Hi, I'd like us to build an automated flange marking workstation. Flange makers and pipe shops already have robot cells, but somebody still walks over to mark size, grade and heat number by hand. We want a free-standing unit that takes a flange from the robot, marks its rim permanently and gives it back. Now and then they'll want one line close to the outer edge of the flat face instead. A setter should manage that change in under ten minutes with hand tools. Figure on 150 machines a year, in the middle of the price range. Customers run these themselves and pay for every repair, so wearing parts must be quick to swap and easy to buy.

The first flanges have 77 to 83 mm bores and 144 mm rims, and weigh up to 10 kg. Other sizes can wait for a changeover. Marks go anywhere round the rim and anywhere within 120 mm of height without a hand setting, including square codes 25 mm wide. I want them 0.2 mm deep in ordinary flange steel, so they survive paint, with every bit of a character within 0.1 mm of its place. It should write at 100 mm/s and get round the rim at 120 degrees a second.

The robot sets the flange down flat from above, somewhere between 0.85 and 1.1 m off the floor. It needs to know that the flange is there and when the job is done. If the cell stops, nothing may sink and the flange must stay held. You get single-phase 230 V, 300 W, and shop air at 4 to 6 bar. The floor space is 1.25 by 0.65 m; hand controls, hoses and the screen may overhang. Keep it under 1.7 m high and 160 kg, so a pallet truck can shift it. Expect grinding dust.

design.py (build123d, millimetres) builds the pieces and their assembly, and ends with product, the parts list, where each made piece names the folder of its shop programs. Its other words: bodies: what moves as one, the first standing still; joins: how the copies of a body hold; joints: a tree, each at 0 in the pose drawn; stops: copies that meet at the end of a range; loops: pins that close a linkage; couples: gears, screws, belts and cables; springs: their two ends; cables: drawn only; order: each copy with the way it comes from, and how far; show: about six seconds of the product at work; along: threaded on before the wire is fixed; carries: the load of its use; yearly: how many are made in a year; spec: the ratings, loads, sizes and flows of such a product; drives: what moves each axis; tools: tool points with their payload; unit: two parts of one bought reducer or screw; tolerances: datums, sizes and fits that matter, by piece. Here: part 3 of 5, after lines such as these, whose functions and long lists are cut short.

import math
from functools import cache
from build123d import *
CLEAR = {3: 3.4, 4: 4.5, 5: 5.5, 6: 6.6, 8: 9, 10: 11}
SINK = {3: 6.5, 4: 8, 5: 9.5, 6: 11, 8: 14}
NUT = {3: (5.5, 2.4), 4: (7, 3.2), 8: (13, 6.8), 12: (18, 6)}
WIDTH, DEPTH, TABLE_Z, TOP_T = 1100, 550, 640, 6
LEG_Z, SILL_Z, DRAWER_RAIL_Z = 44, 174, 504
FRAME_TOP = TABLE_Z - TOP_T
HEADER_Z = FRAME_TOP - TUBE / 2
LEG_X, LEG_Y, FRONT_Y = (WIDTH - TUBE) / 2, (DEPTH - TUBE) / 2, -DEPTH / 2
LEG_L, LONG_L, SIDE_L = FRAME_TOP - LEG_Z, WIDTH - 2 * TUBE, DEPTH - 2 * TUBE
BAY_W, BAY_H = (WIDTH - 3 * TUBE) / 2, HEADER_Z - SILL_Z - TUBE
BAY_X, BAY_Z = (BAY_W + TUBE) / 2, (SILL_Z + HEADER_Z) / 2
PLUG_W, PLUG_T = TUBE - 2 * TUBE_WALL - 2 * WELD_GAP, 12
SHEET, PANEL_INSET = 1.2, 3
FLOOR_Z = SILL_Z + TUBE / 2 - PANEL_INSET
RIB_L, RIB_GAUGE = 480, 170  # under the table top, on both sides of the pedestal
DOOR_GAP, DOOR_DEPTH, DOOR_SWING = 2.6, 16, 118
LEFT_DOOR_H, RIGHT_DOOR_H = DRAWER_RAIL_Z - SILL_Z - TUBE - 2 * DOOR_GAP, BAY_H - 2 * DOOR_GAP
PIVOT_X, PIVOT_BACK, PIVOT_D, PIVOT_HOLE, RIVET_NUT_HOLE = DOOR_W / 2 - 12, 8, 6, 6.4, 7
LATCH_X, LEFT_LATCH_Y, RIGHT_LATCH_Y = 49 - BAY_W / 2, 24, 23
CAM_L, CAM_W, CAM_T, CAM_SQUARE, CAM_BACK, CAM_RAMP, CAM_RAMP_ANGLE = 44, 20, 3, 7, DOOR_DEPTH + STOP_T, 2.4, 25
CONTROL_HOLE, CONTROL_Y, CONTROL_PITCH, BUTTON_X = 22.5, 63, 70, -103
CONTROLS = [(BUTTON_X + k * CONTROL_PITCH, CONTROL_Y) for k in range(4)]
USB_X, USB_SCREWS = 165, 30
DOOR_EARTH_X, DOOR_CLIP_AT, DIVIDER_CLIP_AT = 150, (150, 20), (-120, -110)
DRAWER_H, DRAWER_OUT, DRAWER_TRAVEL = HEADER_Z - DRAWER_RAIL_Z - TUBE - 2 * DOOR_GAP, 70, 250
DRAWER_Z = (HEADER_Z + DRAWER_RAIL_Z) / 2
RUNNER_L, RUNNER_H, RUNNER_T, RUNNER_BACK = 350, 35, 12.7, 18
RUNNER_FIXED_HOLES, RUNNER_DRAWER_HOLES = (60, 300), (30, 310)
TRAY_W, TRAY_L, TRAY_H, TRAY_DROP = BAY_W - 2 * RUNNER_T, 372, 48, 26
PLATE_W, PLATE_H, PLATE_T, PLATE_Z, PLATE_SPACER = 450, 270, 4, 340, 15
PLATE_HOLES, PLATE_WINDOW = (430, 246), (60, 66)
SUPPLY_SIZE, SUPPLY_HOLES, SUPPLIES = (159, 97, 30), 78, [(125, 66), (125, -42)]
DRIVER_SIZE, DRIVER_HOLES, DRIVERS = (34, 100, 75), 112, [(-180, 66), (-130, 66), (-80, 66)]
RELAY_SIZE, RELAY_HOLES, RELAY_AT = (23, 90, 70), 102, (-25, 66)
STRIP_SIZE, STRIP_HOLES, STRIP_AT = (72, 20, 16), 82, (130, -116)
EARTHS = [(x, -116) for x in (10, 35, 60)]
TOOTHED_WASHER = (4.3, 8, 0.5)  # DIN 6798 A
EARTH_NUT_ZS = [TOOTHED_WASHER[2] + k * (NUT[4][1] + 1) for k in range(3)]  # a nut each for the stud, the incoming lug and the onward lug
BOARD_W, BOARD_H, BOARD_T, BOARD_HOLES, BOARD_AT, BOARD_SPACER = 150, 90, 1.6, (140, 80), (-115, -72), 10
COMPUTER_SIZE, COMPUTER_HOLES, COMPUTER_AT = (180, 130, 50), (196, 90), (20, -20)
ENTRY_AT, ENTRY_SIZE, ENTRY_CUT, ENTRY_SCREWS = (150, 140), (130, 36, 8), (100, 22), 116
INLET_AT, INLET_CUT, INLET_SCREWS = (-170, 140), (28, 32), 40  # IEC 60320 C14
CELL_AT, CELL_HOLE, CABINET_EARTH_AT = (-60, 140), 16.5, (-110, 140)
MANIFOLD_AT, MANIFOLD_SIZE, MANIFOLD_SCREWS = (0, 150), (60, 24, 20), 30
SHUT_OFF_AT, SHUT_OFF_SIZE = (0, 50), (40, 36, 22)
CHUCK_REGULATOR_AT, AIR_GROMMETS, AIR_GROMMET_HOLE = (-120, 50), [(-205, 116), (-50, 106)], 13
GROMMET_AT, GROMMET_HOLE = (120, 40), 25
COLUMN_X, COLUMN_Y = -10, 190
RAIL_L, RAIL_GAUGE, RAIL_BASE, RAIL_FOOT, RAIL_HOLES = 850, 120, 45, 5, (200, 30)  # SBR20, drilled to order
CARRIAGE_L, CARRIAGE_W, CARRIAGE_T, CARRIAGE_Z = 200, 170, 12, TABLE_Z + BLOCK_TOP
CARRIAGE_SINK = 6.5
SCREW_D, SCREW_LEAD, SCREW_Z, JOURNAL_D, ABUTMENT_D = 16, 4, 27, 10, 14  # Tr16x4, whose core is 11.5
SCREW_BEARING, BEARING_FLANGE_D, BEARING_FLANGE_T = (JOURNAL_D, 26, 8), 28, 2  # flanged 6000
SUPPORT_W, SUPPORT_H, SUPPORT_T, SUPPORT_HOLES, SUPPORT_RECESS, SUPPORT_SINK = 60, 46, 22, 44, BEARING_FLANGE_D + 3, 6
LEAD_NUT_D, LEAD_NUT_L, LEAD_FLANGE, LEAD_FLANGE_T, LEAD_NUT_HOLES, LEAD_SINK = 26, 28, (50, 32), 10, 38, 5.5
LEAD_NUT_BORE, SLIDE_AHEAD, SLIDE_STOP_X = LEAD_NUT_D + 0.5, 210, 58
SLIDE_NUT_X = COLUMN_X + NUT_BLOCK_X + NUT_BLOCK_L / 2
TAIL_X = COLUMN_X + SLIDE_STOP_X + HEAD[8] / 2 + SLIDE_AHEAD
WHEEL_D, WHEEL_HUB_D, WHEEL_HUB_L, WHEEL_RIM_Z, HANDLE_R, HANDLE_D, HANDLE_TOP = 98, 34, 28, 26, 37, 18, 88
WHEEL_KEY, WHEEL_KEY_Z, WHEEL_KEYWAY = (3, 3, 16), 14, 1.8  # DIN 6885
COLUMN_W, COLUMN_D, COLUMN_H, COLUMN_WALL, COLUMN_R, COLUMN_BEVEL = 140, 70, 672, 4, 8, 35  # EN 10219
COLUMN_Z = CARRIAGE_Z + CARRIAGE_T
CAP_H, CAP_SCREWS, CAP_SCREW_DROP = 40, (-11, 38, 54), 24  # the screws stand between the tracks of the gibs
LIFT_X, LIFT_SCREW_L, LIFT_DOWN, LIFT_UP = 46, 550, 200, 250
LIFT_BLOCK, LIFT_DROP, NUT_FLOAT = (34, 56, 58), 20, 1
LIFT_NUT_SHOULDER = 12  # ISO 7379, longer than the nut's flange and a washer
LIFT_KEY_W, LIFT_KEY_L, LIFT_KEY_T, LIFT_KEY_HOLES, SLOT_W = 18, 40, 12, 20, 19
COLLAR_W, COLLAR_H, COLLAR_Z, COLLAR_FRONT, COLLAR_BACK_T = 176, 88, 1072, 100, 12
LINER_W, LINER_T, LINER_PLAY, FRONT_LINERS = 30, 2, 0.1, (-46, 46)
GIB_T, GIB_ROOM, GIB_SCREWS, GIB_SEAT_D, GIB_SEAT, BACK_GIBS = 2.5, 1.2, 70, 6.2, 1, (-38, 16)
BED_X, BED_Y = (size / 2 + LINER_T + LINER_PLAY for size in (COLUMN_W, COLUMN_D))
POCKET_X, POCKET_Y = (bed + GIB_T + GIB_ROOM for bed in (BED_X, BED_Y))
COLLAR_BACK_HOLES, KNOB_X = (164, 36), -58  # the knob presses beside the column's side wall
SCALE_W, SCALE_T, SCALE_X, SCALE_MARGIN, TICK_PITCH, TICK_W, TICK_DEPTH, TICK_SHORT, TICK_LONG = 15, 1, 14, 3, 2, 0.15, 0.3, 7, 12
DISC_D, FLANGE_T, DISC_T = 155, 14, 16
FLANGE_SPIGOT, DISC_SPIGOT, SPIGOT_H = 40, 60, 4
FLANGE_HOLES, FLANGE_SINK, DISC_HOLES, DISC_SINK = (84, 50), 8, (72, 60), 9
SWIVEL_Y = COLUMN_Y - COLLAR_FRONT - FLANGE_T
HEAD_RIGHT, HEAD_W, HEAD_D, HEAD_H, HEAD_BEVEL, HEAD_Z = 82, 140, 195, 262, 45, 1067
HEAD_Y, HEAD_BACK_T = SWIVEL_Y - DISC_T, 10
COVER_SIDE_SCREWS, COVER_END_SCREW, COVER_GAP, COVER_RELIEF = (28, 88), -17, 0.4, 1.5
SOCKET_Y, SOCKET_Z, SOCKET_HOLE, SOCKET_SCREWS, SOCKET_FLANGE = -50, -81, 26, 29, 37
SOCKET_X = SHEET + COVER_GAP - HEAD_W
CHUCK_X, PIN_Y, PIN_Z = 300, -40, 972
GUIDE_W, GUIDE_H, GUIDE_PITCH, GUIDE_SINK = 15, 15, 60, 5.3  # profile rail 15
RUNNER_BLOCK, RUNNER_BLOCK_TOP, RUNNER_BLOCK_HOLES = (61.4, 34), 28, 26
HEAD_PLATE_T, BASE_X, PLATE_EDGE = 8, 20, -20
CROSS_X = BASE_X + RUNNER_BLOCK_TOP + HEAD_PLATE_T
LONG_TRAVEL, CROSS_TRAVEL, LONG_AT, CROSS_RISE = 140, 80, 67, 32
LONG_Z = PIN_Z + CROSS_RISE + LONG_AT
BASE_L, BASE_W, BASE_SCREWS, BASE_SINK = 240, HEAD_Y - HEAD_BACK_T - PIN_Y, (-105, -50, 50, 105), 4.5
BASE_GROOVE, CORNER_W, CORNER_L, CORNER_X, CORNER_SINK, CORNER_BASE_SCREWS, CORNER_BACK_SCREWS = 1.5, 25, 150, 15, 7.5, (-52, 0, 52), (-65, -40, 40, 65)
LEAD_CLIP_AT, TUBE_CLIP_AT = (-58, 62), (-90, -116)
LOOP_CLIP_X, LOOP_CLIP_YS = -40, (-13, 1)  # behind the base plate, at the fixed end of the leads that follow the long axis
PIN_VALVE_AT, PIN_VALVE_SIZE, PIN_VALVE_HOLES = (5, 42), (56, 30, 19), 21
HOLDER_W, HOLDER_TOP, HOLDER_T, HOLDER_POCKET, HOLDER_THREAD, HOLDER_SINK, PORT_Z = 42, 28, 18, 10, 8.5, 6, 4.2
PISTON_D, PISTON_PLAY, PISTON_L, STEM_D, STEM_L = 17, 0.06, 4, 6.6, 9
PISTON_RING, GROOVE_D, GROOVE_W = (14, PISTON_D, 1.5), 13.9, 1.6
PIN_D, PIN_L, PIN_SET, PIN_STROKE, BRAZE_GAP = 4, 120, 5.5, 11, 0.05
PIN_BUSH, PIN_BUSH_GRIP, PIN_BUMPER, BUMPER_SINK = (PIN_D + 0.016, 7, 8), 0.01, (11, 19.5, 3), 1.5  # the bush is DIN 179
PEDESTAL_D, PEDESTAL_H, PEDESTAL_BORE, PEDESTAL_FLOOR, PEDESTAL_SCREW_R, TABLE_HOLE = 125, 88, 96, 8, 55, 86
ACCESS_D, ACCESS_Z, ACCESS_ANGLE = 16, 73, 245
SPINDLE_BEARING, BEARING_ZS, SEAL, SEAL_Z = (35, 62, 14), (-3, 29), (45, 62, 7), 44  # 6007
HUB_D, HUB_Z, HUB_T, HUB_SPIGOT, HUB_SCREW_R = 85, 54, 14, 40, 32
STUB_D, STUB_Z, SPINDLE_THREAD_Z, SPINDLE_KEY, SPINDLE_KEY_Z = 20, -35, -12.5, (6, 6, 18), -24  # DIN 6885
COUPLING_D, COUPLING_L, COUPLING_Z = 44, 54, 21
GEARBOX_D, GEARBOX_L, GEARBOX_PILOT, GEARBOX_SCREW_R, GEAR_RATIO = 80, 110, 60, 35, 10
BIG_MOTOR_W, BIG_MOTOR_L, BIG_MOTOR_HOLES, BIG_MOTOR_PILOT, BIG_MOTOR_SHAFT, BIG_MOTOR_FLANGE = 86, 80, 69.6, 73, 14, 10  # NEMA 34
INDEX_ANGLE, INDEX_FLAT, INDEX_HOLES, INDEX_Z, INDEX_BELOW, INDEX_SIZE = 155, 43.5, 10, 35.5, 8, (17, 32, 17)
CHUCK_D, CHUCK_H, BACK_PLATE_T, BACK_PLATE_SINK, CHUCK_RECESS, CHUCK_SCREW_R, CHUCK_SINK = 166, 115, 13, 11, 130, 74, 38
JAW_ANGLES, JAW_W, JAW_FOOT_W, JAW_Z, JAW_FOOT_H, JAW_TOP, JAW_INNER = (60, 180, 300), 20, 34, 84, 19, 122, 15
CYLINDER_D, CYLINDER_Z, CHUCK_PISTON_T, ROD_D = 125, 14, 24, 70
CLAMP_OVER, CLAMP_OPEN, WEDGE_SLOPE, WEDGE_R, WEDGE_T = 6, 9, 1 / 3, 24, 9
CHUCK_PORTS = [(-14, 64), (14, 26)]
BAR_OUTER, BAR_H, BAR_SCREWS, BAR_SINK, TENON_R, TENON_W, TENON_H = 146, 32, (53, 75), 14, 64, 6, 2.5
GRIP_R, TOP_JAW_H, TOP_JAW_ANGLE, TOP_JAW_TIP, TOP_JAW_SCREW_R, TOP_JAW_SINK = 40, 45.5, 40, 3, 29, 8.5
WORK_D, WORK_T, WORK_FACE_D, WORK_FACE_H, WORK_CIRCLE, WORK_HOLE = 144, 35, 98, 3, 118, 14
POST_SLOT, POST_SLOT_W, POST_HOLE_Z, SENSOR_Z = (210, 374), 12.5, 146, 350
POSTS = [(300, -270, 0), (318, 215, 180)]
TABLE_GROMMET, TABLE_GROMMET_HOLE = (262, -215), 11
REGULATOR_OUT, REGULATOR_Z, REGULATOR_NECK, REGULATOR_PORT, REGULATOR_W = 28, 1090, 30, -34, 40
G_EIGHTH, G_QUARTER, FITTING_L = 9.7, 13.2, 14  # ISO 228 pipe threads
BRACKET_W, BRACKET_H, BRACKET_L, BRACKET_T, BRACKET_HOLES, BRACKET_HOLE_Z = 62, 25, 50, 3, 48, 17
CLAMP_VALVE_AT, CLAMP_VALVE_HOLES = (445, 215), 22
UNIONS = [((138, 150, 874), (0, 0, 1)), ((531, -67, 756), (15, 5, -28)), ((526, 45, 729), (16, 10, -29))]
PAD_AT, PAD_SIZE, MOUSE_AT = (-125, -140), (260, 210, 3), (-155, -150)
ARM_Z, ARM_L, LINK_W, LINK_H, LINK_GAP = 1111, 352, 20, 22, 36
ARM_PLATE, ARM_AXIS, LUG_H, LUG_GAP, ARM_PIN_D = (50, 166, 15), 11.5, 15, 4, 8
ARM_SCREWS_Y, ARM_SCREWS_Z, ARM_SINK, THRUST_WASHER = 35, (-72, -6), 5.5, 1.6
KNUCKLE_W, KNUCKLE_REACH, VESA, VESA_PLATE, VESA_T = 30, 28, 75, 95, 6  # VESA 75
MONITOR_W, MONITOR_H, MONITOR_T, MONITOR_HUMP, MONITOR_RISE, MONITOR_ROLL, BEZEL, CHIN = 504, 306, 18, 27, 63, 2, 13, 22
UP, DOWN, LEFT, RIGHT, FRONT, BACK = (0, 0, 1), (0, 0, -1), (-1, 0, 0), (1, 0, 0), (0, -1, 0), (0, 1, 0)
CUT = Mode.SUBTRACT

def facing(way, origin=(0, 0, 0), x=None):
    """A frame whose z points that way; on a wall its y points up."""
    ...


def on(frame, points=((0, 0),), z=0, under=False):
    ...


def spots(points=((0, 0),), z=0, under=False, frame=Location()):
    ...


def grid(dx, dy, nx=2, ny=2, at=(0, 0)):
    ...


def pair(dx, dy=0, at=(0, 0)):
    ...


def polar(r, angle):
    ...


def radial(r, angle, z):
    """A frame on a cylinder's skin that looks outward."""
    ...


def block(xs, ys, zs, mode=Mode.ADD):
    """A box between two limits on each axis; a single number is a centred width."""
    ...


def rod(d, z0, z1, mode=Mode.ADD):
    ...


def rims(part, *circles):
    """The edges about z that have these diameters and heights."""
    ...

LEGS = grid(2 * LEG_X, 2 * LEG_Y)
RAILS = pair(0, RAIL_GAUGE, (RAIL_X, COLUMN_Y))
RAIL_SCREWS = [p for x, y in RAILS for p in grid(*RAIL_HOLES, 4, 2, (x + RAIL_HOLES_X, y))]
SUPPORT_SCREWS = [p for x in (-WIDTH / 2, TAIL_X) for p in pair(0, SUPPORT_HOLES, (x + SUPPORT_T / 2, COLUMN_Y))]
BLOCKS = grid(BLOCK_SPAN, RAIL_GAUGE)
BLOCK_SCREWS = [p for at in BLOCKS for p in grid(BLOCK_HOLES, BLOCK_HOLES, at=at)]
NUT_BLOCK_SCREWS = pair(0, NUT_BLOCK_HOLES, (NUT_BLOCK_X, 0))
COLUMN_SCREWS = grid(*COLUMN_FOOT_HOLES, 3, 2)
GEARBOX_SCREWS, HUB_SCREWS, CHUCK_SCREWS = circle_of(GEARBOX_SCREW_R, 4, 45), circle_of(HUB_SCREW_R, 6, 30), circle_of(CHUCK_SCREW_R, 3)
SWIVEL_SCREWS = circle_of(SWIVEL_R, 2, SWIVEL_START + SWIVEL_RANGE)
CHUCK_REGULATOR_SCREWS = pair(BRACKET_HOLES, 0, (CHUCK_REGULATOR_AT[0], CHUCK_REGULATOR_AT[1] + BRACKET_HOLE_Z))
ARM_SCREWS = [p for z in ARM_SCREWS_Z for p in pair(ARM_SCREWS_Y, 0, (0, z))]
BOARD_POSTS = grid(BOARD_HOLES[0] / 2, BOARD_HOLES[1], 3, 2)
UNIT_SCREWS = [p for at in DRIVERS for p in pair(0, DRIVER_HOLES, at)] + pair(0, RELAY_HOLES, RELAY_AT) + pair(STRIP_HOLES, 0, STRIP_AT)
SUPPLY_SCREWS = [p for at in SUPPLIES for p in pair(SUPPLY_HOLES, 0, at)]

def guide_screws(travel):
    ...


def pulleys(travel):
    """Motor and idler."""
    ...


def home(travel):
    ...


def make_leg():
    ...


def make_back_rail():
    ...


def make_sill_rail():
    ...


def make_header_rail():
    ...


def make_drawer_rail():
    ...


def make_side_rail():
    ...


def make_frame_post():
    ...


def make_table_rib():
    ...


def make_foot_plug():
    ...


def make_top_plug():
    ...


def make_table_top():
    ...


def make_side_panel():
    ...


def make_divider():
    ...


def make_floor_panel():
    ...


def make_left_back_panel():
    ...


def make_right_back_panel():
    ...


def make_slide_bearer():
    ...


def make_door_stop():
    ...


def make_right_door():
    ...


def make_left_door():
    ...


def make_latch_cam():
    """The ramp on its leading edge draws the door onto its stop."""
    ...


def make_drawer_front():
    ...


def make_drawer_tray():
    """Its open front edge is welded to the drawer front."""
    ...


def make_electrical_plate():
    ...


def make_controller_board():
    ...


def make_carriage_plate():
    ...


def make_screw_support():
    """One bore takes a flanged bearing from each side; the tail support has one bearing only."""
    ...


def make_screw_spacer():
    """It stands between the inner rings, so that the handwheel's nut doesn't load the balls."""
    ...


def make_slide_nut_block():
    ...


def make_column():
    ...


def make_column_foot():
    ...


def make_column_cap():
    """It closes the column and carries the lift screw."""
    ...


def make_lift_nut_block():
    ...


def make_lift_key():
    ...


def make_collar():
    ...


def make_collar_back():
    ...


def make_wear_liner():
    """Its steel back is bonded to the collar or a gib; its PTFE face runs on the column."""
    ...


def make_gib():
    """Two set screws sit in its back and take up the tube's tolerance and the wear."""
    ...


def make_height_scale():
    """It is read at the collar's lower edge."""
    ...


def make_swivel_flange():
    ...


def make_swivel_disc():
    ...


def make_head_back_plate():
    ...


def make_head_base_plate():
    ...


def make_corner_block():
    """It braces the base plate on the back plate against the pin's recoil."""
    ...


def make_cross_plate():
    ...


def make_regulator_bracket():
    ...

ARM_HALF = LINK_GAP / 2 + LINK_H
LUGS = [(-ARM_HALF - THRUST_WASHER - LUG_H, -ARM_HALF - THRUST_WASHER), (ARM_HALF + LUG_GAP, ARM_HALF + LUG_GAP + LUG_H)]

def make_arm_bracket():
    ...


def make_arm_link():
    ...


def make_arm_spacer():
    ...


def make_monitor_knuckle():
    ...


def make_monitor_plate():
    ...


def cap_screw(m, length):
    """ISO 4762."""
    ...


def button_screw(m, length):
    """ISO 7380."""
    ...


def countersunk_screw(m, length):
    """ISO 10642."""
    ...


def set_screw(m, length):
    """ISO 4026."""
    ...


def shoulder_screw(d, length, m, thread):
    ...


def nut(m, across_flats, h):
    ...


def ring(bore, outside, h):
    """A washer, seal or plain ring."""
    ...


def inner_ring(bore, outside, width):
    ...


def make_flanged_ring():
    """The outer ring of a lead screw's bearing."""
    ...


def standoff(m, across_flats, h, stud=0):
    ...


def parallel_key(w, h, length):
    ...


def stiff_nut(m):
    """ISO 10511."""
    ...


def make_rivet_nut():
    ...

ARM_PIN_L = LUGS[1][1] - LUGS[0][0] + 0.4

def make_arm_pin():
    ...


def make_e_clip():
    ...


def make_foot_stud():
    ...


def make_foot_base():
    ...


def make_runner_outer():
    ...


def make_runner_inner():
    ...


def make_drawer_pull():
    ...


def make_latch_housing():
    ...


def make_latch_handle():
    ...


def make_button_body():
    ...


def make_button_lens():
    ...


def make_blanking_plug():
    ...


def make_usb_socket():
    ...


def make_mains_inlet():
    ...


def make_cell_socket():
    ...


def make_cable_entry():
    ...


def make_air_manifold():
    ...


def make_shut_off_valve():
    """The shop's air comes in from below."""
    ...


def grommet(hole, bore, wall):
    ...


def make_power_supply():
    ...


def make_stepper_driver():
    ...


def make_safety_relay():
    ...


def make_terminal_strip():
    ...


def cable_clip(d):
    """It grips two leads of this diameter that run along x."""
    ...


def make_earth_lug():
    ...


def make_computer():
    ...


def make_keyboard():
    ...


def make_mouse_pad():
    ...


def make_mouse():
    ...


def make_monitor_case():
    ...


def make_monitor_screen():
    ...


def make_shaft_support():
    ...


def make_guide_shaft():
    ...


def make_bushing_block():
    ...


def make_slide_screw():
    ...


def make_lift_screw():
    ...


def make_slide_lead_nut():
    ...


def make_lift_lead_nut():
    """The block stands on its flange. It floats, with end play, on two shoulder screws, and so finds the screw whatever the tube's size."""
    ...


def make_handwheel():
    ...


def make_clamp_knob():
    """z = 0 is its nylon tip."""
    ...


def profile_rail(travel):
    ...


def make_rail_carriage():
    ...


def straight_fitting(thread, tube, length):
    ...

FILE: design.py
@cache
def tube_union(d):
    with BuildPart() as union:
        Cylinder(d / 2 + 2.5, 30)
        with Locations((0, 0, -16), (0, 0, 16)):
            Cylinder(d / 2 + 3, 2)
        Hole(d / 2)
    return union.part


def make_head_socket():
    with BuildPart() as socket:
        with BuildSketch():
            RectangleRounded(SOCKET_FLANGE, SOCKET_FLANGE, 4)
        extrude(amount=2.5)
        rod(SOCKET_HOLE - 0.5, -14, 0)
        rod(28, 0, 18)
        rod(22, 6, 18, CUT)
        with GridLocations(SOCKET_SCREWS, SOCKET_SCREWS, 2, 2):
            Hole(CLEAR[3] / 2)
    return socket.part


def make_head_plug():
    steps = [(35, 8, 28), (31, 28, 42), (26, 42, 52), (33, 52, 68), (18, 68, 88), (16, 88, 106)]  # coupling nut, shell, neck, cable clamp, boot
    with BuildPart() as plug:
        for d, z0, z1 in steps:
            rod(d, z0, z1)
        chamfer(rims(plug, (35, 8), (35, 28), (33, 52), (33, 68)), 1.5)
        with PolarLocations(18.5, 12):  # flutes of the coupling nut
            rod(4, 11, 25, CUT)
        block(10, 38, (55, 65))  # ears of the cable clamp, and their screws
        with spots(pair(0, 32), frame=facing(RIGHT, (0, 0, 60), DOWN)):
            rod(5.5, 0, 9)
        rod(28, 8, 18, CUT)
        rod(12, 96, 106, CUT)
    return plug.part


REGULATOR_PORTS = [facing(way, (0, way[1] * REGULATOR_W / 2, REGULATOR_PORT)) for way in (BACK, FRONT)]  # inlet, outlet


@cache
def make_regulator_body():
    with BuildPart() as body:
        block(REGULATOR_W, REGULATOR_W, (-56, -16))
        chamfer(body.edges().filter_by(Axis.Z), 4)
        with Locations(*REGULATOR_PORTS):
            rod(G_QUARTER, -9, 0, CUT)
            rod(6, -REGULATOR_W / 2, 0, CUT)
        with Locations(facing(RIGHT, (0, 0, REGULATOR_PORT))):
            rod(14, 20, 26)
            rod(G_EIGHTH, 16, 26, CUT)
        rod(33, -56, -48, CUT)
        rod(30, -22, -16, CUT)
    return body.part


@cache
def make_regulator_knob():
    with BuildPart() as knob:
        rod(30, -22, -16)
        rod(39, -16, 0)
        rod(REGULATOR_NECK, 0, 11)
        rod(28, 11, 38)
        chamfer(rims(knob, (28, 38), (39, 0)), 2)
        with PolarLocations(14.5, 12):
            rod(3, 16, 38, CUT)
    return knob.part


@cache
def make_regulator_bowl():
    with BuildPart() as bowl:
        rod(33, -104, -48)
        fillet(rims(bowl, (33, -104)), 10)
        rod(28, -94, -48, CUT)
        rod(11, -122, -104)
    return bowl.part


@cache
def make_regulator_gauge():
    with BuildPart() as gauge:
        with Locations(facing(RIGHT, (0, 0, REGULATOR_PORT))):
            rod(G_EIGHTH, 17, 29)
            rod(42, 29, 53)
            rod(37, 51, 53, CUT)
            with PolarLocations(15, 11, -45, 270, endpoint=True):  # a tick for each bar
                block(4, 0.6, (50.7, 51), CUT)
            block(1, (-4, 12), (51, 51.6))  # pointer
            rod(4, 51, 52)
    return gauge.part


# ---------------------------------------------------------------- bought units: rotary axis and clamp

def make_gearbox_case():
    with BuildPart() as case:
        rod(GEARBOX_D, -GEARBOX_L, 0)
        rod(GEARBOX_PILOT - 0.03, 0, 3)
        with BuildSketch(Plane.XY.offset(-GEARBOX_L)):
            RectangleRounded(BIG_MOTOR_W, BIG_MOTOR_W, 6)
        extrude(amount=40)
        Hole(25.1 / 2)
        rod(62, -62, -30, CUT)
        rod(36.1, -GEARBOX_L, -62, CUT)
        rod(BIG_MOTOR_PILOT + 0.05, -GEARBOX_L, 3 - GEARBOX_L, CUT)
        with spots(GEARBOX_SCREWS):
            Hole(6 / 2, 11)
        with spots(grid(BIG_MOTOR_HOLES, BIG_MOTOR_HOLES), -GEARBOX_L):
            Hole(5 / 2, 13)
    return case.part


def make_gearbox_carrier():
    """Planet carrier and keyed output shaft."""
    with BuildPart() as carrier:
        rod(61, -61.9, -30.1)
        rod(25, -31, 4)
        rod(STUB_D, 0, 45)
        block((0, STUB_D / 2 + 2.5), SPINDLE_KEY[0], (15, 43))
        rod(12.2, -62, -38, CUT)
    return carrier.part


def make_gearbox_sun():
    """Sun pinion and the hub that is keyed to the motor's shaft."""
    with BuildPart() as sun:
        rod(12, -63, -39)
        rod(36, 5 - GEARBOX_L, -62)
        rod(BIG_MOTOR_SHAFT, -GEARBOX_L, 34 - GEARBOX_L, CUT)
        block((0, 9.3), 5, (-GEARBOX_L, 34 - GEARBOX_L), CUT)
    return sun.part


def make_rotary_motor():
    with BuildPart() as motor:
        block(BIG_MOTOR_W, BIG_MOTOR_W, (-BIG_MOTOR_L, 0))
        chamfer(motor.edges().filter_by(Axis.Z), 4)
        with GridLocations(BIG_MOTOR_W, BIG_MOTOR_W, 2, 2):
            block(30, 30, (-BIG_MOTOR_L, -BIG_MOTOR_FLANGE), CUT)
        rod(BIG_MOTOR_PILOT, 0, 2)
        block((-BIG_MOTOR_W / 2 - 8, 0), 20, (2 - BIG_MOTOR_L, 16 - BIG_MOTOR_L))  # keyed socket
        rod(52, 14 - BIG_MOTOR_L, -14, CUT)
        rod(BIG_MOTOR_SHAFT + 0.1, 3 - BIG_MOTOR_L, 2, CUT)
        with GridLocations(BIG_MOTOR_HOLES, BIG_MOTOR_HOLES, 2, 2):
            Hole(CLEAR[5] / 2)
    return motor.part


def make_rotary_rotor():
    with BuildPart() as rotor:
        rod(BIG_MOTOR_SHAFT, 4 - BIG_MOTOR_L, 34)
        rod(51.6, 14.1 - BIG_MOTOR_L, -14.1)
        block((0, 9), 5, (8, 33))
    return rotor.part


def make_shaft_coupling():
    with BuildPart() as coupling:
        rod(COUPLING_D - 8, 0, COUPLING_L)
        for z0, z1 in ((0, 18), (21, 25), (29, 33), (36, COUPLING_L)):  # clamping hubs and bellows
            rod(COUPLING_D, z0, z1)
        Hole(STUB_D / 2)
        block((0, STUB_D / 2 + 2.8), SPINDLE_KEY[0], (0, COUPLING_L), CUT)
        with Locations(*[radial(COUPLING_D / 2, ACCESS_ANGLE, z) for z in (6, COUPLING_L - 6)]):
            Hole(4, 4)
    return coupling.part


def make_index_switch():
    w, h, t = INDEX_SIZE
    with BuildPart() as switch:
        block(w, (-5.5, h - 5.5), (0, t))
        with spots(pair(INDEX_HOLES), t):
            CounterBoreHole(CLEAR[3] / 2, 3, 2)
    return switch.part


def jaw_section(play):
    """The T of a base jaw, seen along its travel."""
    with BuildSketch(Plane.YZ) as section:
        with Locations((0, JAW_Z - play)):
            Rectangle(JAW_FOOT_W + 2 * play, JAW_FOOT_H + 2 * play, align=(Align.CENTER, Align.MIN))
            Rectangle(JAW_W + 2 * play, JAW_TOP - JAW_Z + play, align=(Align.CENTER, Align.MIN))
    return section.sketch


def wedge_section(z0, z1, play):
    """A wedge leans outward, so the jaw moves in as the piston rises."""
    with BuildSketch(Plane.XZ) as section:
        Polygon(*[(WEDGE_R + (z - JAW_Z) * WEDGE_SLOPE + side * (WEDGE_T / 2 + play), z) for z, side in ((z0, -1), (z0, 1), (z1, 1), (z1, -1))], align=None)
    return section.sketch


def make_chuck_body():
    with BuildPart() as body:
        rod(CHUCK_D, 0, CHUCK_H)
        chamfer(rims(body, (CHUCK_D, CHUCK_H)), 2)
        rod(CHUCK_RECESS, 0, SPIGOT_H + 1, CUT)
        rod(CYLINDER_D, CYLINDER_Z, CYLINDER_Z + CLAMP_OVER + CHUCK_PISTON_T + CLAMP_OPEN, CUT)
        rod(ROD_D, CYLINDER_Z, JAW_Z, CUT)
        for angle in JAW_ANGLES:
            extrude(Rot(0, 0, angle) * jaw_section(0.05), amount=CHUCK_D / 2, mode=CUT)
        with spots(CHUCK_SCREWS, CHUCK_H):
            CounterBoreHole(CLEAR[10] / 2, 10, CHUCK_SINK)
        with Locations(*[radial(CHUCK_D / 2, angle, 0) for angle in (105, 135, 225, 255)]):  # grooves for switches
            block(5, (0, CHUCK_H), 9, CUT)
        with Locations(*[radial(CHUCK_D / 2 - 1, angle, z) for angle, z in CHUCK_PORTS]):
            rod(18, 0, 2, CUT)
            rod(G_EIGHTH, -9, 0, CUT)
            rod(4, -26, 0, CUT)
        with spots([polar(CYLINDER_D / 2 - 4, CHUCK_PORTS[0][0])]):
            rod(3, CYLINDER_Z + CHUCK_PISTON_T, CHUCK_PORTS[0][1], CUT)
        with spots([polar(CYLINDER_D / 2, CHUCK_PORTS[1][0])]):
            rod(3, CYLINDER_Z, CHUCK_PORTS[1][1], CUT)
    return body.part


def make_chuck_piston():
    bottom, top = CYLINDER_Z + CLAMP_OVER, JAW_Z - CLAMP_OPEN - 2
    with BuildPart() as piston:
        rod(CYLINDER_D - 0.1, bottom, bottom + CHUCK_PISTON_T)
        rod(ROD_D - 0.1, bottom, top)
        for angle in JAW_ANGLES:
            extrude(Rot(0, 0, angle) * wedge_section(top, JAW_TOP - CLAMP_OPEN - 2, 0), amount=6, both=True)
    return piston.part


@cache
def make_base_jaw():
    with BuildPart() as jaw:
        extrude(Pos(JAW_INNER, 0) * jaw_section(0), amount=CHUCK_D / 2 - 2 - JAW_INNER)
        extrude(wedge_section(JAW_Z, JAW_TOP, 0.05), amount=6.1, both=True, mode=CUT)
        with Locations((TENON_R, 0, JAW_TOP)):
            block(TENON_W - 0.05, JAW_W, (0, TENON_H))
        with spots([(r, 0) for r in BAR_SCREWS], JAW_TOP):
            Hole(8 / 2, 15)
    return jaw.part


def make_clamp_valve():
    with BuildPart() as valve:
        block(44, 35, (0, 22))
        block((22, 56), 28, (1, 27))  # both coils
        block((24, 56), 1, (25, 27), CUT)
        with Locations(facing(RIGHT, (56, 0, 13))):
            rod(12, 0, 4)  # throttle silencer
            rod(9, 0, 14)
        with Locations(facing(LEFT, (-22, 0, 11))):
            rod(13, 0, 10)
            rod(8, 4, 10, CUT)
        with spots(pair(0, 18), 22):
            rod(13, 0, 12)
            rod(8, 6, 12, CUT)
        with spots(pair(CLAMP_VALVE_HOLES), 22):
            CounterBoreHole(CLEAR[4] / 2, SINK[4] / 2, 2)
    return valve.part


@cache
def make_part_sensor():
    with BuildPart() as sensor:
        rod(12, -12, 38)
        rod(8, -18, -12)
        rod(9, 37, 38, CUT)
    return sensor.part


def make_shaft_seal():
    bore, outside, h = SEAL
    with BuildPart() as seal:
        add(ring(bore + 2, outside, h))
        add(Pos(0, 0, 2) * ring(bore, bore + 4, 1.5))  # lip
        add(ring(bore + 6, outside - 4, h - 2), mode=CUT)
    return seal.part


def make_marking_pin():
    """Ground carbide with a 90 degree point."""
    with BuildPart() as pin:
        rod(PIN_D, 0, PIN_L)
        chamfer(pin.edges().sort_by(Axis.Z)[-1], PIN_D / 2 - 0.2)
    return pin.part


def make_piston_seal():
    with BuildPart() as seal:
        add(ring(*PISTON_RING))
        block((0, PISTON_D), 0.2, (0, GROOVE_W), CUT)
    return seal.part


def make_work_flange():
    top = WORK_FACE_H + WORK_T
    with BuildPart() as flange:
        rod(WORK_FACE_D, 0, WORK_FACE_H)
        rod(WORK_D, WORK_FACE_H, top)
        Hole(GRIP_R)
        chamfer(rims(flange, (WORK_D, WORK_FACE_H), (WORK_D, top)), 1)
        with PolarLocations(WORK_CIRCLE / 2, 4, 45):
            Hole(WORK_HOLE / 2)
    return flange.part


# ---------------------------------------------------------------- where the groups stand

table = Pos(0, 0, TABLE_Z)
left_door = facing(FRONT, (-BAY_X, FRONT_Y, (SILL_Z + DRAWER_RAIL_Z) / 2))
right_door = facing(FRONT, (BAY_X, FRONT_Y, BAY_Z))
doors = [(left_door, LEFT_DOOR_H, LEFT_LATCH_Y), (right_door, RIGHT_DOOR_H, RIGHT_LATCH_Y)]
pivots = [at * facing(way, (PIVOT_X, -way[1] * (h / 2 + DOOR_GAP), -PIVOT_BACK)) for at, h, _ in doors for way in (BACK, FRONT)]
latches = [at * Pos(LATCH_X, y) for at, _, y in doors]
drawer = facing(FRONT, (-BAY_X, FRONT_Y - DRAWER_OUT, DRAWER_Z))
tray = Pos(-BAY_X, FRONT_Y - DRAWER_OUT + SHEET, DRAWER_Z - TRAY_DROP)
bearers = [facing(way, (-BAY_X - way[0] * BAY_W / 2, 0, DRAWER_Z), BACK) for way in (RIGHT, LEFT)]
runners = [at * Pos(FRONT_Y + RUNNER_BACK, 0) for at in bearers]
left_back, right_back = (facing(BACK, (x, DEPTH / 2 - PANEL_INSET, BAY_Z)) for x in (-BAY_X, BAY_X))
divider = facing(RIGHT, (SHEET / 2, 0, BAY_Z))
door_earth = left_door * facing(BACK, (DOOR_EARTH_X, SHEET - LEFT_DOOR_H / 2, -PIVOT_BACK), RIGHT)
cabinet_earth = left_back * facing(DOWN, (*CABINET_EARTH_AT, -SHEET))
electrics = facing(FRONT, (-BAY_X, DEPTH / 2 - PANEL_INSET - SHEET - PLATE_SPACER - PLATE_T, PLATE_Z))
board = electrics * Pos(*BOARD_AT, BOARD_SPACER)
earth_lugs = [*on(electrics, EARTHS, TOOTHED_WASHER[2]), door_earth, *[cabinet_earth * Pos(0, 0, z - 1) * Rot(0, 0, turn) for z, turn in zip(EARTH_NUT_ZS[1:], (90, 0))]]
computer = Pos(-BAY_X, 0, FLOOR_Z) * Pos(*COMPUTER_AT)

slide_end, slide_nut, slide_tail = (facing(way, (x, COLUMN_Y, TABLE_Z + SCREW_Z)) for way, x in ((LEFT, -WIDTH / 2), (RIGHT, SLIDE_NUT_X), (LEFT, TAIL_X)))
carriage, column, collar = (Pos(COLUMN_X, COLUMN_Y, z) for z in (CARRIAGE_Z, COLUMN_Z, COLLAR_Z))
lift_end = column * Pos(LIFT_X, 0, COLUMN_H) * Rot(0, 0, 205)
lift_nut = collar * facing(DOWN, (LIFT_X, 0, -LIFT_DROP - LIFT_BLOCK[2] / 2), BACK)
wheels = [slide_end, lift_end]
screw_bearings = [at * facing(way, (0, 0, z)) * Pos(0, 0, -SCREW_BEARING[2]) for at in wheels for way, z in ((UP, 0), (DOWN, -SUPPORT_T))] + [slide_tail * Pos(0, 0, -SCREW_BEARING[2])]
collar_back = collar * facing(BACK, (0, POCKET_Y, 0))
gibs = [collar * facing(way, (x, way[1] * POCKET_Y, 0)) * Pos(0, 0, -GIB_ROOM) for way, xs in ((BACK, BACK_GIBS), (RIGHT, [POCKET_X])) for x in xs]
liners = [collar * facing(way, (x, way[1] * BED_Y, 0)) for way, xs in ((FRONT, FRONT_LINERS), (LEFT, [-BED_X])) for x in xs] + [at * Pos(0, 0, -GIB_T) for at in gibs]
brackets = [Pos(COLUMN_X + COLLAR_W / 2, COLUMN_Y, REGULATOR_Z), right_back * facing(BACK, (*CHUCK_REGULATOR_AT, -SHEET), DOWN)]
regulators = [at * Pos(REGULATOR_OUT, 0) for at in brackets]
pin_air_in, pin_air_out, chuck_air_in, chuck_air_out = (at * port for at in regulators for port in REGULATOR_PORTS)
arm_seat = facing(LEFT, (COLUMN_X - COLLAR_W / 2, COLUMN_Y, ARM_Z))
arm = Pos(COLUMN_X - COLLAR_W / 2 - ARM_PLATE[2] - ARM_AXIS, COLUMN_Y, ARM_Z)
knuckle = arm * Pos(-ARM_L, 0)

monitor = knuckle * facing(FRONT, (0, -KNUCKLE_REACH - VESA_T, 0)) * Rot(0, 0, -MONITOR_ROLL)

swivel = facing(FRONT, (COLUMN_X, SWIVEL_Y, COLLAR_Z))
head = Pos(HEAD_RIGHT, HEAD_Y, HEAD_Z)
socket = head * facing(LEFT, (SOCKET_X, SOCKET_Y, SOCKET_Z))
cover_screws = [head * facing(LEFT, (-HEAD_W, -HEAD_BACK_T / 2, z)) for z in COVER_SIDE_SCREWS] + [head * facing(way, (COVER_END_SCREW, -HEAD_BACK_T / 2, way[2] * HEAD_H / 2)) for way in (UP, DOWN)]
long_axis, cross_axis = facing(RIGHT, (BASE_X, PIN_Y, LONG_Z), DOWN), facing(RIGHT, (CROSS_X, PIN_Y, PIN_Z))
axes = [(long_axis, LONG_TRAVEL), (cross_axis, CROSS_TRAVEL)]
corner_block = long_axis * Pos(CORNER_X, BASE_W - CORNER_W / 2, -HEAD_PLATE_T - CORNER_W / 2)
slides = [long_axis * Pos(LONG_AT, 0), cross_axis]
motors, idlers = ([at * Pos(*pulleys(travel)[k]) for at, travel in axes] for k in (0, 1))
homes = [at * Pos(*home(travel)) for at, travel in axes]
pin_valve = long_axis * facing(DOWN, (*PIN_VALVE_AT, -HEAD_PLATE_T))
holder = cross_axis * Pos(0, 0, RUNNER_BLOCK_TOP)
holder_floor = holder * Pos(0, 0, HOLDER_T - HOLDER_POCKET)
piston = holder_floor * Pos(0, 0, PIN_BUMPER[2] - BUMPER_SINK)
elbow = holder * facing(FRONT, (0, -HOLDER_W / 2, PORT_Z)) * Rot(0, 0, 135)
clips = [left_door * facing(DOWN, (*DOOR_CLIP_AT, -SHEET)), divider * facing(DOWN, (*DIVIDER_CLIP_AT, -SHEET)), head * facing(FRONT) * Pos(*TUBE_CLIP_AT, HEAD_BACK_T)]
lead_clip = cross_axis * Pos(*LEAD_CLIP_AT)
switch_clip, motor_clip = (long_axis * facing(DOWN, (LOOP_CLIP_X, y, -HEAD_PLATE_T)) for y in LOOP_CLIP_YS)

pedestal = Pos(CHUCK_X, PIN_Y, TABLE_Z)
housing, rotary_motor = pedestal * Pos(0, 0, PEDESTAL_H), pedestal * Pos(0, 0, -GEARBOX_L)
back_plate = housing * Pos(0, 0, HUB_Z + HUB_T)
chuck = back_plate * Pos(0, 0, BACK_PLATE_T)
jaws = [chuck * Rot(0, 0, angle) for angle in JAW_ANGLES]
chuck_ports = [chuck * radial(CHUCK_D / 2 - 1, angle, z) for angle, z in CHUCK_PORTS]
index_switch = housing * radial(INDEX_FLAT, INDEX_ANGLE, INDEX_Z)
posts = [table * Pos(x, y) * Rot(0, 0, turn) for x, y, turn in POSTS]
sensors = [at * facing(BACK, (0, 0, SENSOR_Z)) for at in posts]
clamp_valve = table * Pos(*CLAMP_VALVE_AT)
unions = [Plane(at, z_dir=way).location for at, way in UNIONS]

if __name__ == "__main__":
    assembly = Compound(children=[
        *[at * Rot(0, 90, 0) * make_leg() for at in on(Pos(), LEGS, LEG_Z + LEG_L / 2)],  # Leg
        *[Pos(0, LEG_Y, z) * make_back_rail() for z in (SILL_Z, HEADER_Z)],  # Back rail
        Pos(0, -LEG_Y, SILL_Z) * make_sill_rail(),  # Sill rail-1
        Pos(0, -LEG_Y, HEADER_Z) * make_header_rail(),  # Header rail-1
        Pos(-BAY_X, -LEG_Y, DRAWER_RAIL_Z) * make_drawer_rail(),  # Drawer rail-1
        *[Pos(x, 0, z) * Rot(0, 0, 90) * make_side_rail() for x in (-LEG_X, 0, LEG_X) for z in (SILL_Z, HEADER_Z)],  # Side rail
        *[Pos(0, y, BAY_Z) * Rot(0, 90, 0) * make_frame_post() for y in (-LEG_Y, LEG_Y)],  # Frame post
        *[at * make_foot_plug() for at in on(Pos(), LEGS, LEG_Z)],  # Foot plug
        *[at * make_top_plug() for at in on(Pos(), LEGS, FRAME_TOP - PLUG_T)],  # Top plug
        *[facing(way, (way[0] * (WIDTH / 2 - PANEL_INSET), 0, BAY_Z)) * make_side_panel() for way in (LEFT, RIGHT)],  # Side panel
        divider * make_divider(),  # Divider-1
        *[Pos(x, 0, FLOOR_Z) * make_floor_panel() for x in (-BAY_X, BAY_X)],  # Floor panel
        left_back * make_left_back_panel(),  # Left back panel-1
        right_back * make_right_back_panel(),  # Right back panel-1
        *[at * make_slide_bearer() for at in bearers],  # Slide bearer
        *[at * Pos(-BAY_W / 2, y, -DOOR_DEPTH) * make_door_stop() for at, _, y in doors],  # Door stop
        *[at * make_foot_stud() for at in on(Pos(), LEGS)],  # Foot stud
        *[at * make_foot_base() for at in on(Pos(), LEGS)],  # Foot base
        *[at * nut(12, *NUT[12]) for at in on(Pos(), LEGS, LEG_Z, True)],  # Foot nut
        table * make_table_top(),  # Table top-1
        *[at * make_table_rib() for at in on(Pos(), pair(0, RIB_GAUGE, (BAY_X, PIN_Y)), HEADER_Z)],  # Table rib
        *[at * countersunk_screw(6, 16) for at in on(table, LEGS)],  # Table screw
        table * Pos(*TABLE_GROMMET) * grommet(TABLE_GROMMET_HOLE, 5, TOP_T),  # Table grommet-1
        divider * Pos(*GROMMET_AT) * grommet(GROMMET_HOLE, 20, SHEET),  # Divider grommet-1

        left_door * make_left_door(),  # Left door-1
        right_door * make_right_door(),  # Right door-1
        *[at * make_rivet_nut() for at in pivots],  # Rivet nut
        *[at * Pos(0, 0, 1) * ring(6.4, 12, THRUST_WASHER) for at in pivots[::2]],  # Door washer
        *[at * Pos(0, 0, 1) * shoulder_screw(PIVOT_D, 10, 5, 9.5) for at in pivots],  # Door pivot
        *[at * make_latch_housing() for at in latches],  # Latch housing
        *[at * make_latch_handle() for at in latches],  # Latch handle
        *[at * Pos(0, 0, -CAM_BACK) * make_latch_cam() for at in latches],  # Latch cam
        *[at * facing(DOWN, (0, 0, -CAM_BACK - CAM_T)) * button_screw(5, 8) for at in latches],  # Cam screw
        *[at * facing(DOWN, (0, 0, -SHEET)) * nut(22, 27, 4) for at in latches + on(left_door, CONTROLS)],  # Panel nut
        left_door * Pos(*CONTROLS[0]) * make_button_body(),  # Power button-1
        left_door * Pos(*CONTROLS[0]) * make_button_lens(),  # Power button lens-1
        *[at * make_blanking_plug() for at in on(left_door, CONTROLS[1:])],  # Blanking plug
        left_door * Pos(USB_X, CONTROL_Y, -SHEET) * make_usb_socket(),  # USB socket-1
        *[at * button_screw(3, 8) for at in on(left_door, pair(USB_SCREWS, 0, (USB_X, CONTROL_Y)))],  # USB screw
        door_earth * facing(DOWN, (0, 0, -SHEET)) * button_screw(4, 10),  # Door earth stud-1
        door_earth * Pos(0, 0, TOOTHED_WASHER[2] + 1) * stiff_nut(4),  # Door earth nut-1
        *[at * cable_clip(6) for at in clips],  # Cable clip

        drawer * make_drawer_front(),  # Drawer front-1
        drawer * make_drawer_pull(),  # Drawer pull-1
        tray * make_drawer_tray(),  # Drawer tray-1
        tray * Pos(0, 150, SHEET) * make_keyboard(),  # Keyboard-1
        *[at * make_runner_outer() for at in runners],  # Drawer slide outer
        *[at * Pos(-DRAWER_OUT, 0) * make_runner_inner() for at in runners],  # Drawer slide inner
        *[at * Pos(x, 0, SHEET) * button_screw(4, 6) for at in runners for x in RUNNER_FIXED_HOLES],  # Bearer screw, thread lock
        *[at * Pos(x - DRAWER_OUT, 0, RUNNER_T + SHEET) * button_screw(4, 6) for at in runners for x in RUNNER_DRAWER_HOLES],  # Tray screw, thread lock
        table * Pos(*PAD_AT) * make_mouse_pad(),  # Mouse pad-1
        table * Pos(*MOUSE_AT, PAD_SIZE[2]) * Rot(0, 0, -45) * make_mouse(),  # Mouse-1

        electrics * make_electrical_plate(),  # Electrical plate-1
        *[at * standoff(4, 7, PLATE_SPACER) for at in on(electrics, grid(*PLATE_HOLES), -PLATE_T, True)],  # Plate standoff
        *[at * button_screw(4, 6) for at in on(left_back, grid(*PLATE_HOLES, at=(0, PLATE_Z - BAY_Z)))],  # Standoff screw
        *[at * button_screw(4, 8) for at in on(electrics, grid(*PLATE_HOLES))],  # Plate screw
        electrics * Pos(*SUPPLIES[0]) * make_power_supply(),  # Power supply 48 V-1
        electrics * Pos(*SUPPLIES[1]) * make_power_supply(),  # Power supply 24 V-1
        *[at * button_screw(3, 8) for at in on(electrics, SUPPLY_SCREWS, -PLATE_T, True)],  # Supply screw
        *[at * make_stepper_driver() for at in on(electrics, DRIVERS)],  # Stepper driver
        electrics * Pos(*RELAY_AT) * make_safety_relay(),  # Safety relay-1
        electrics * Pos(*STRIP_AT) * Rot(0, 0, 90) * make_terminal_strip(),  # Terminal strip-1
        *[at * button_screw(4, 8) for at in on(electrics, UNIT_SCREWS, 4)],  # Unit screw
        *[at * make_earth_lug() for at in earth_lugs],  # Earth lug
        *[at * ring(*TOOTHED_WASHER) for at in (*on(electrics, EARTHS), door_earth * Pos(0, 0, 1), cabinet_earth)],  # Earth washer
        cabinet_earth * facing(DOWN, (0, 0, -SHEET)) * button_screw(4, 20),  # Cabinet earth stud-1
        *[cabinet_earth * Pos(0, 0, z) * nut(4, *NUT[4]) for z in EARTH_NUT_ZS[:2]],  # Earth stud nut
        cabinet_earth * Pos(0, 0, EARTH_NUT_ZS[2]) * stiff_nut(4),  # Cabinet earth nut-1
        *[at * Pos(0, 0, 1) * button_screw(4, 6) for at in earth_lugs[:3]],  # Earth screw
        *[at * standoff(3, 5.5, BOARD_SPACER, 6) for at in on(board, BOARD_POSTS, -BOARD_SPACER)],  # Board standoff
        board * make_controller_board(),  # Controller board-1
        *[at * button_screw(3, 6) for at in on(board, BOARD_POSTS, BOARD_T)],  # Board screw
        computer * make_computer(),  # Computer-1
        *[at * button_screw(4, 8) for at in on(computer, grid(*COMPUTER_HOLES), 2)],  # Computer screw
        *[at * nut(4, *NUT[4]) for at in on(computer, grid(*COMPUTER_HOLES), -SHEET, True)],  # Computer nut
        left_back * Pos(*INLET_AT) * make_mains_inlet(),  # Mains inlet-1
        *[at * button_screw(3, 8) for at in on(left_back, pair(INLET_SCREWS, 0, INLET_AT), 3)],  # Inlet screw
        *[at * nut(3, *NUT[3]) for at in on(left_back, pair(INLET_SCREWS, 0, INLET_AT), -SHEET, True)],  # Inlet nut
        left_back * Pos(*CELL_AT) * make_cell_socket(),  # Cell socket-1
        left_back * facing(DOWN, (*CELL_AT, -SHEET)) * nut(16, 19, 3),  # Cell socket nut-1
        left_back * Pos(*ENTRY_AT) * make_cable_entry(),  # Cable entry-1
        *[at * button_screw(4, 8) for at in on(left_back, pair(ENTRY_SCREWS, 0, ENTRY_AT), -SHEET, True) + on(right_back, pair(MANIFOLD_SCREWS, 0, MANIFOLD_AT) + pair(MANIFOLD_SCREWS, 0, SHUT_OFF_AT), -SHEET, True)],  # Back panel screw
        right_back * Pos(*MANIFOLD_AT) * make_air_manifold(),  # Air manifold-1
        right_back * Pos(*SHUT_OFF_AT) * make_shut_off_valve(),  # Shut-off valve-1
        *[at * grommet(AIR_GROMMET_HOLE, 8.5, SHEET) for at in on(right_back, AIR_GROMMETS)],  # Air grommet
        *[at * button_screw(4, 10) for at in on(right_back, CHUCK_REGULATOR_SCREWS)],  # Chuck regulator screw
        *[at * nut(4, *NUT[4]) for at in on(right_back, CHUCK_REGULATOR_SCREWS, -SHEET - BRACKET_T, True)],  # Chuck regulator nut

        *[at * make_shaft_support() for at in on(table, RAILS)],  # Shaft support
        *[at * make_guide_shaft() for at in on(table, RAILS)],  # Guide shaft
        *[at * cap_screw(5, 10) for at in on(table, RAIL_SCREWS, RAIL_FOOT)],  # Rail screw
        *[at * make_bushing_block() for at in on(carriage, BLOCKS)],  # Bushing block
        carriage * make_carriage_plate(),  # Carriage plate-1
        *[at * cap_screw(6, 16) for at in on(carriage, BLOCK_SCREWS, CARRIAGE_T - CARRIAGE_SINK)],  # Block screw
        *[at * cap_screw(6, 16) for at in on(carriage, NUT_BLOCK_SCREWS, CARRIAGE_T - CARRIAGE_SINK)],  # Nut block screw
        carriage * facing(DOWN, (SLIDE_STOP_X, 0, 0)) * cap_screw(8, 10),  # Slide stop screw-1
        *[at * make_screw_support() for at in (slide_end, slide_tail)],  # Screw support
        *[at * cap_screw(5, 45) for at in on(table, SUPPORT_SCREWS, SUPPORT_H - SUPPORT_SINK)],  # Support screw
        slide_end * make_slide_screw(),  # Slide lead screw-1
        slide_nut * make_slide_lead_nut(),  # Slide lead nut-1
        slide_nut * make_slide_nut_block(),  # Slide nut block-1
        lift_end * make_lift_screw(),  # Lift lead screw-1
        lift_nut * make_lift_lead_nut(),  # Lift lead nut-1
        collar * Pos(LIFT_X, 0, -LIFT_DROP) * make_lift_nut_block(),  # Lift nut block-1
        *[at * cap_screw(5, 12) for at in on(slide_nut, pair(LEAD_NUT_HOLES), LEAD_FLANGE_T - LEAD_SINK)],  # Lead nut screw
        *[at * ring(6.4, 12, THRUST_WASHER) for at in on(lift_nut, pair(LEAD_NUT_HOLES), LIFT_NUT_SHOULDER - THRUST_WASHER)],  # Lift nut washer
        *[at * shoulder_screw(PIVOT_D, LIFT_NUT_SHOULDER, 5, 9.5) for at in on(lift_nut, pair(LEAD_NUT_HOLES))],  # Lift nut screw
        *[at * inner_ring(*SCREW_BEARING) for at in screw_bearings],  # Screw bearing inner
        *[at * make_flanged_ring() for at in screw_bearings],  # Screw bearing outer
        *[at * Pos(0, 0, SCREW_BEARING[2] - SUPPORT_T) * make_screw_spacer() for at in wheels],  # Screw spacer
        *[at * radial(JOURNAL_D / 2 - WHEEL_KEYWAY, 0, WHEEL_KEY_Z) * parallel_key(*WHEEL_KEY) for at in wheels],  # Handwheel key
        *[at * make_handwheel() for at in wheels],  # Handwheel
        *[at * Pos(0, 0, WHEEL_HUB_L) * ring(8.4, 16, THRUST_WASHER) for at in wheels],  # Handwheel washer
        *[at * Pos(0, 0, WHEEL_HUB_L + THRUST_WASHER) * stiff_nut(8) for at in wheels],  # Handwheel nut

        column * make_column(),  # Column-1
        column * make_column_foot(),  # Column foot-1
        *[at * cap_screw(6, 16) for at in on(carriage, COLUMN_SCREWS, CARRIAGE_SINK, True)],  # Column screw
        column * Pos(0, 0, COLUMN_H) * make_column_cap(),  # Column cap-1
        *[column * facing(BACK, (x, COLUMN_D / 2, COLUMN_H - CAP_SCREW_DROP)) * button_screw(5, 12) for x in CAP_SCREWS],  # Cap screw
        collar * facing(FRONT, (SCALE_X, -COLUMN_D / 2, -COLLAR_H / 2 - LIFT_DOWN)) * make_height_scale(),  # Height scale-1
        collar * make_collar(),  # Collar-1
        collar_back * make_collar_back(),  # Collar back-1
        *[at * Pos(0, 0, -LINER_T / 2) * make_wear_liner() for at in liners],  # Wear liner
        *[at * Pos(0, 0, -GIB_T / 2) * make_gib() for at in gibs],  # Gib
        *[at * set_screw(6, 12) for gib in gibs for at in on(gib, pair(0, GIB_SCREWS), 12 - GIB_SEAT)],  # Gib screw
        *[at * cap_screw(6, 25) for at in on(collar_back, grid(*COLLAR_BACK_HOLES), COLLAR_BACK_T)],  # Collar screw
        collar_back * Pos(-LIFT_X, -LIFT_DROP) * make_lift_key(),  # Lift key-1
        *[at * cap_screw(5, 35) for at in on(collar_back, pair(0, LIFT_KEY_HOLES, (-LIFT_X, -LIFT_DROP)), COLLAR_BACK_T)],  # Lift key screw
        collar * facing(BACK, (KNOB_X, COLUMN_D / 2, 0)) * make_clamp_knob(),  # Clamp knob-1
        *[at * make_regulator_bracket() for at in brackets],  # Regulator bracket
        *[at * button_screw(4, 10) for at in on(brackets[0] * facing(RIGHT), pair(BRACKET_HOLES, 0, (0, BRACKET_HOLE_Z)), BRACKET_T)],  # Bracket screw, thread lock
        *[at * make_regulator_body() for at in regulators],  # Regulator body
        *[at * make_regulator_knob() for at in regulators],  # Regulator bonnet
        *[at * make_regulator_bowl() for at in regulators],  # Regulator bowl
        *[at * make_regulator_gauge() for at in regulators],  # Regulator gauge
        *[at * Pos(0, 0, BRACKET_T) * ring(REGULATOR_NECK, 37, 6) for at in regulators],  # Regulator nut
        *[at * straight_fitting(G_QUARTER, 8, FITTING_L) for at in (pin_air_in, chuck_air_in, chuck_air_out)],  # Regulator fitting
        pin_air_out * straight_fitting(G_QUARTER, 6, FITTING_L),  # Pin air fitting-1

        arm_seat * make_arm_bracket(),  # Arm bracket-1
        *[at * cap_screw(5, 20) for at in on(arm_seat, ARM_SCREWS, ARM_PLATE[2] - ARM_SINK)],  # Arm screw
        *[arm * Pos(0, 0, side * (LINK_GAP + LINK_H) / 2) * Rot(0, 0, 180) * make_arm_link() for side in (-1, 1)],  # Arm link
        arm * make_arm_spacer(),  # Arm spacer-1
        arm * Pos(0, 0, LUGS[0][1]) * ring(8.4, 16, THRUST_WASHER),  # Arm washer-1
        arm * Pos(0, 0, ARM_HALF) * ring(9, 12, LUG_GAP),  # Wave washer-1
        arm * Pos(0, 0, LUGS[1][1]) * make_arm_pin(),  # Arm pin-1
        arm * Pos(0, 0, LUGS[1][1] - ARM_PIN_L - 0.72) * make_e_clip(),  # Arm clip-1
        knuckle * make_monitor_knuckle(),  # Monitor knuckle-1
        knuckle * Pos(0, 0, ARM_HALF) * cap_screw(8, 90),  # Knuckle bolt-1
        knuckle * facing(DOWN, (0, 0, -ARM_HALF)) * stiff_nut(8),  # Knuckle nut-1
        monitor * make_monitor_plate(),  # Monitor plate-1
        monitor * countersunk_screw(6, 16),  # Monitor plate screw-1
        *[at * cap_screw(4, 12) for at in on(monitor, grid(VESA, VESA), -VESA_T, True)],  # Monitor screw
        monitor * make_monitor_case(),  # Monitor-1
        monitor * make_monitor_screen(),  # Monitor screen-1

        swivel * make_swivel_flange(),  # Swivel flange-1
        *[at * cap_screw(6, 16) for at in on(swivel, grid(*FLANGE_HOLES), -FLANGE_SINK)],  # Flange screw
        swivel * make_swivel_disc(),  # Swivel disc-1
        *[at * cap_screw(6, 16) for at in on(swivel, grid(*DISC_HOLES), DISC_SINK, True)],  # Disc screw
        *[at * ring(6.4, 12, THRUST_WASHER) for at in on(swivel, SWIVEL_SCREWS, -FLANGE_T, True)],  # Swivel washer
        *[at * cap_screw(6, 25) for at in on(swivel, SWIVEL_SCREWS, -FLANGE_T - THRUST_WASHER, True)],  # Swivel clamp screw
        head * facing(FRONT) * make_head_back_plate(),  # Head back plate-1
        long_axis * make_head_base_plate(),  # Head base plate-1
        *[long_axis * facing(BACK, (x, BASE_W + HEAD_BACK_T - BASE_SINK, -HEAD_PLATE_T / 2)) * cap_screw(4, 12) for x in BASE_SCREWS],  # Base plate screw
        corner_block * make_corner_block(),  # Corner block-1
        *[corner_block * facing(way) * Pos(x, 0, CORNER_W / 2 - CORNER_SINK) * cap_screw(5, 25) for way, xs in ((DOWN, CORNER_BASE_SCREWS), (FRONT, CORNER_BACK_SCREWS)) for x in xs],  # Corner screw
        cross_axis * make_cross_plate(),  # Cross plate-1
        long_axis * profile_rail(LONG_TRAVEL),  # Long rail-1
        slides[0] * make_rail_carriage(),  # Long carriage-1
        cross_axis * profile_rail(CROSS_TRAVEL),  # Cross rail-1
        slides[1] * Rot(0, 0, 180) * make_rail_carriage(),  # Cross carriage-1
        *[at * cap_screw(4, 16) for axis, travel in axes for at in on(axis, guide_screws(travel), GUIDE_H - GUIDE_SINK)],  # Guide screw
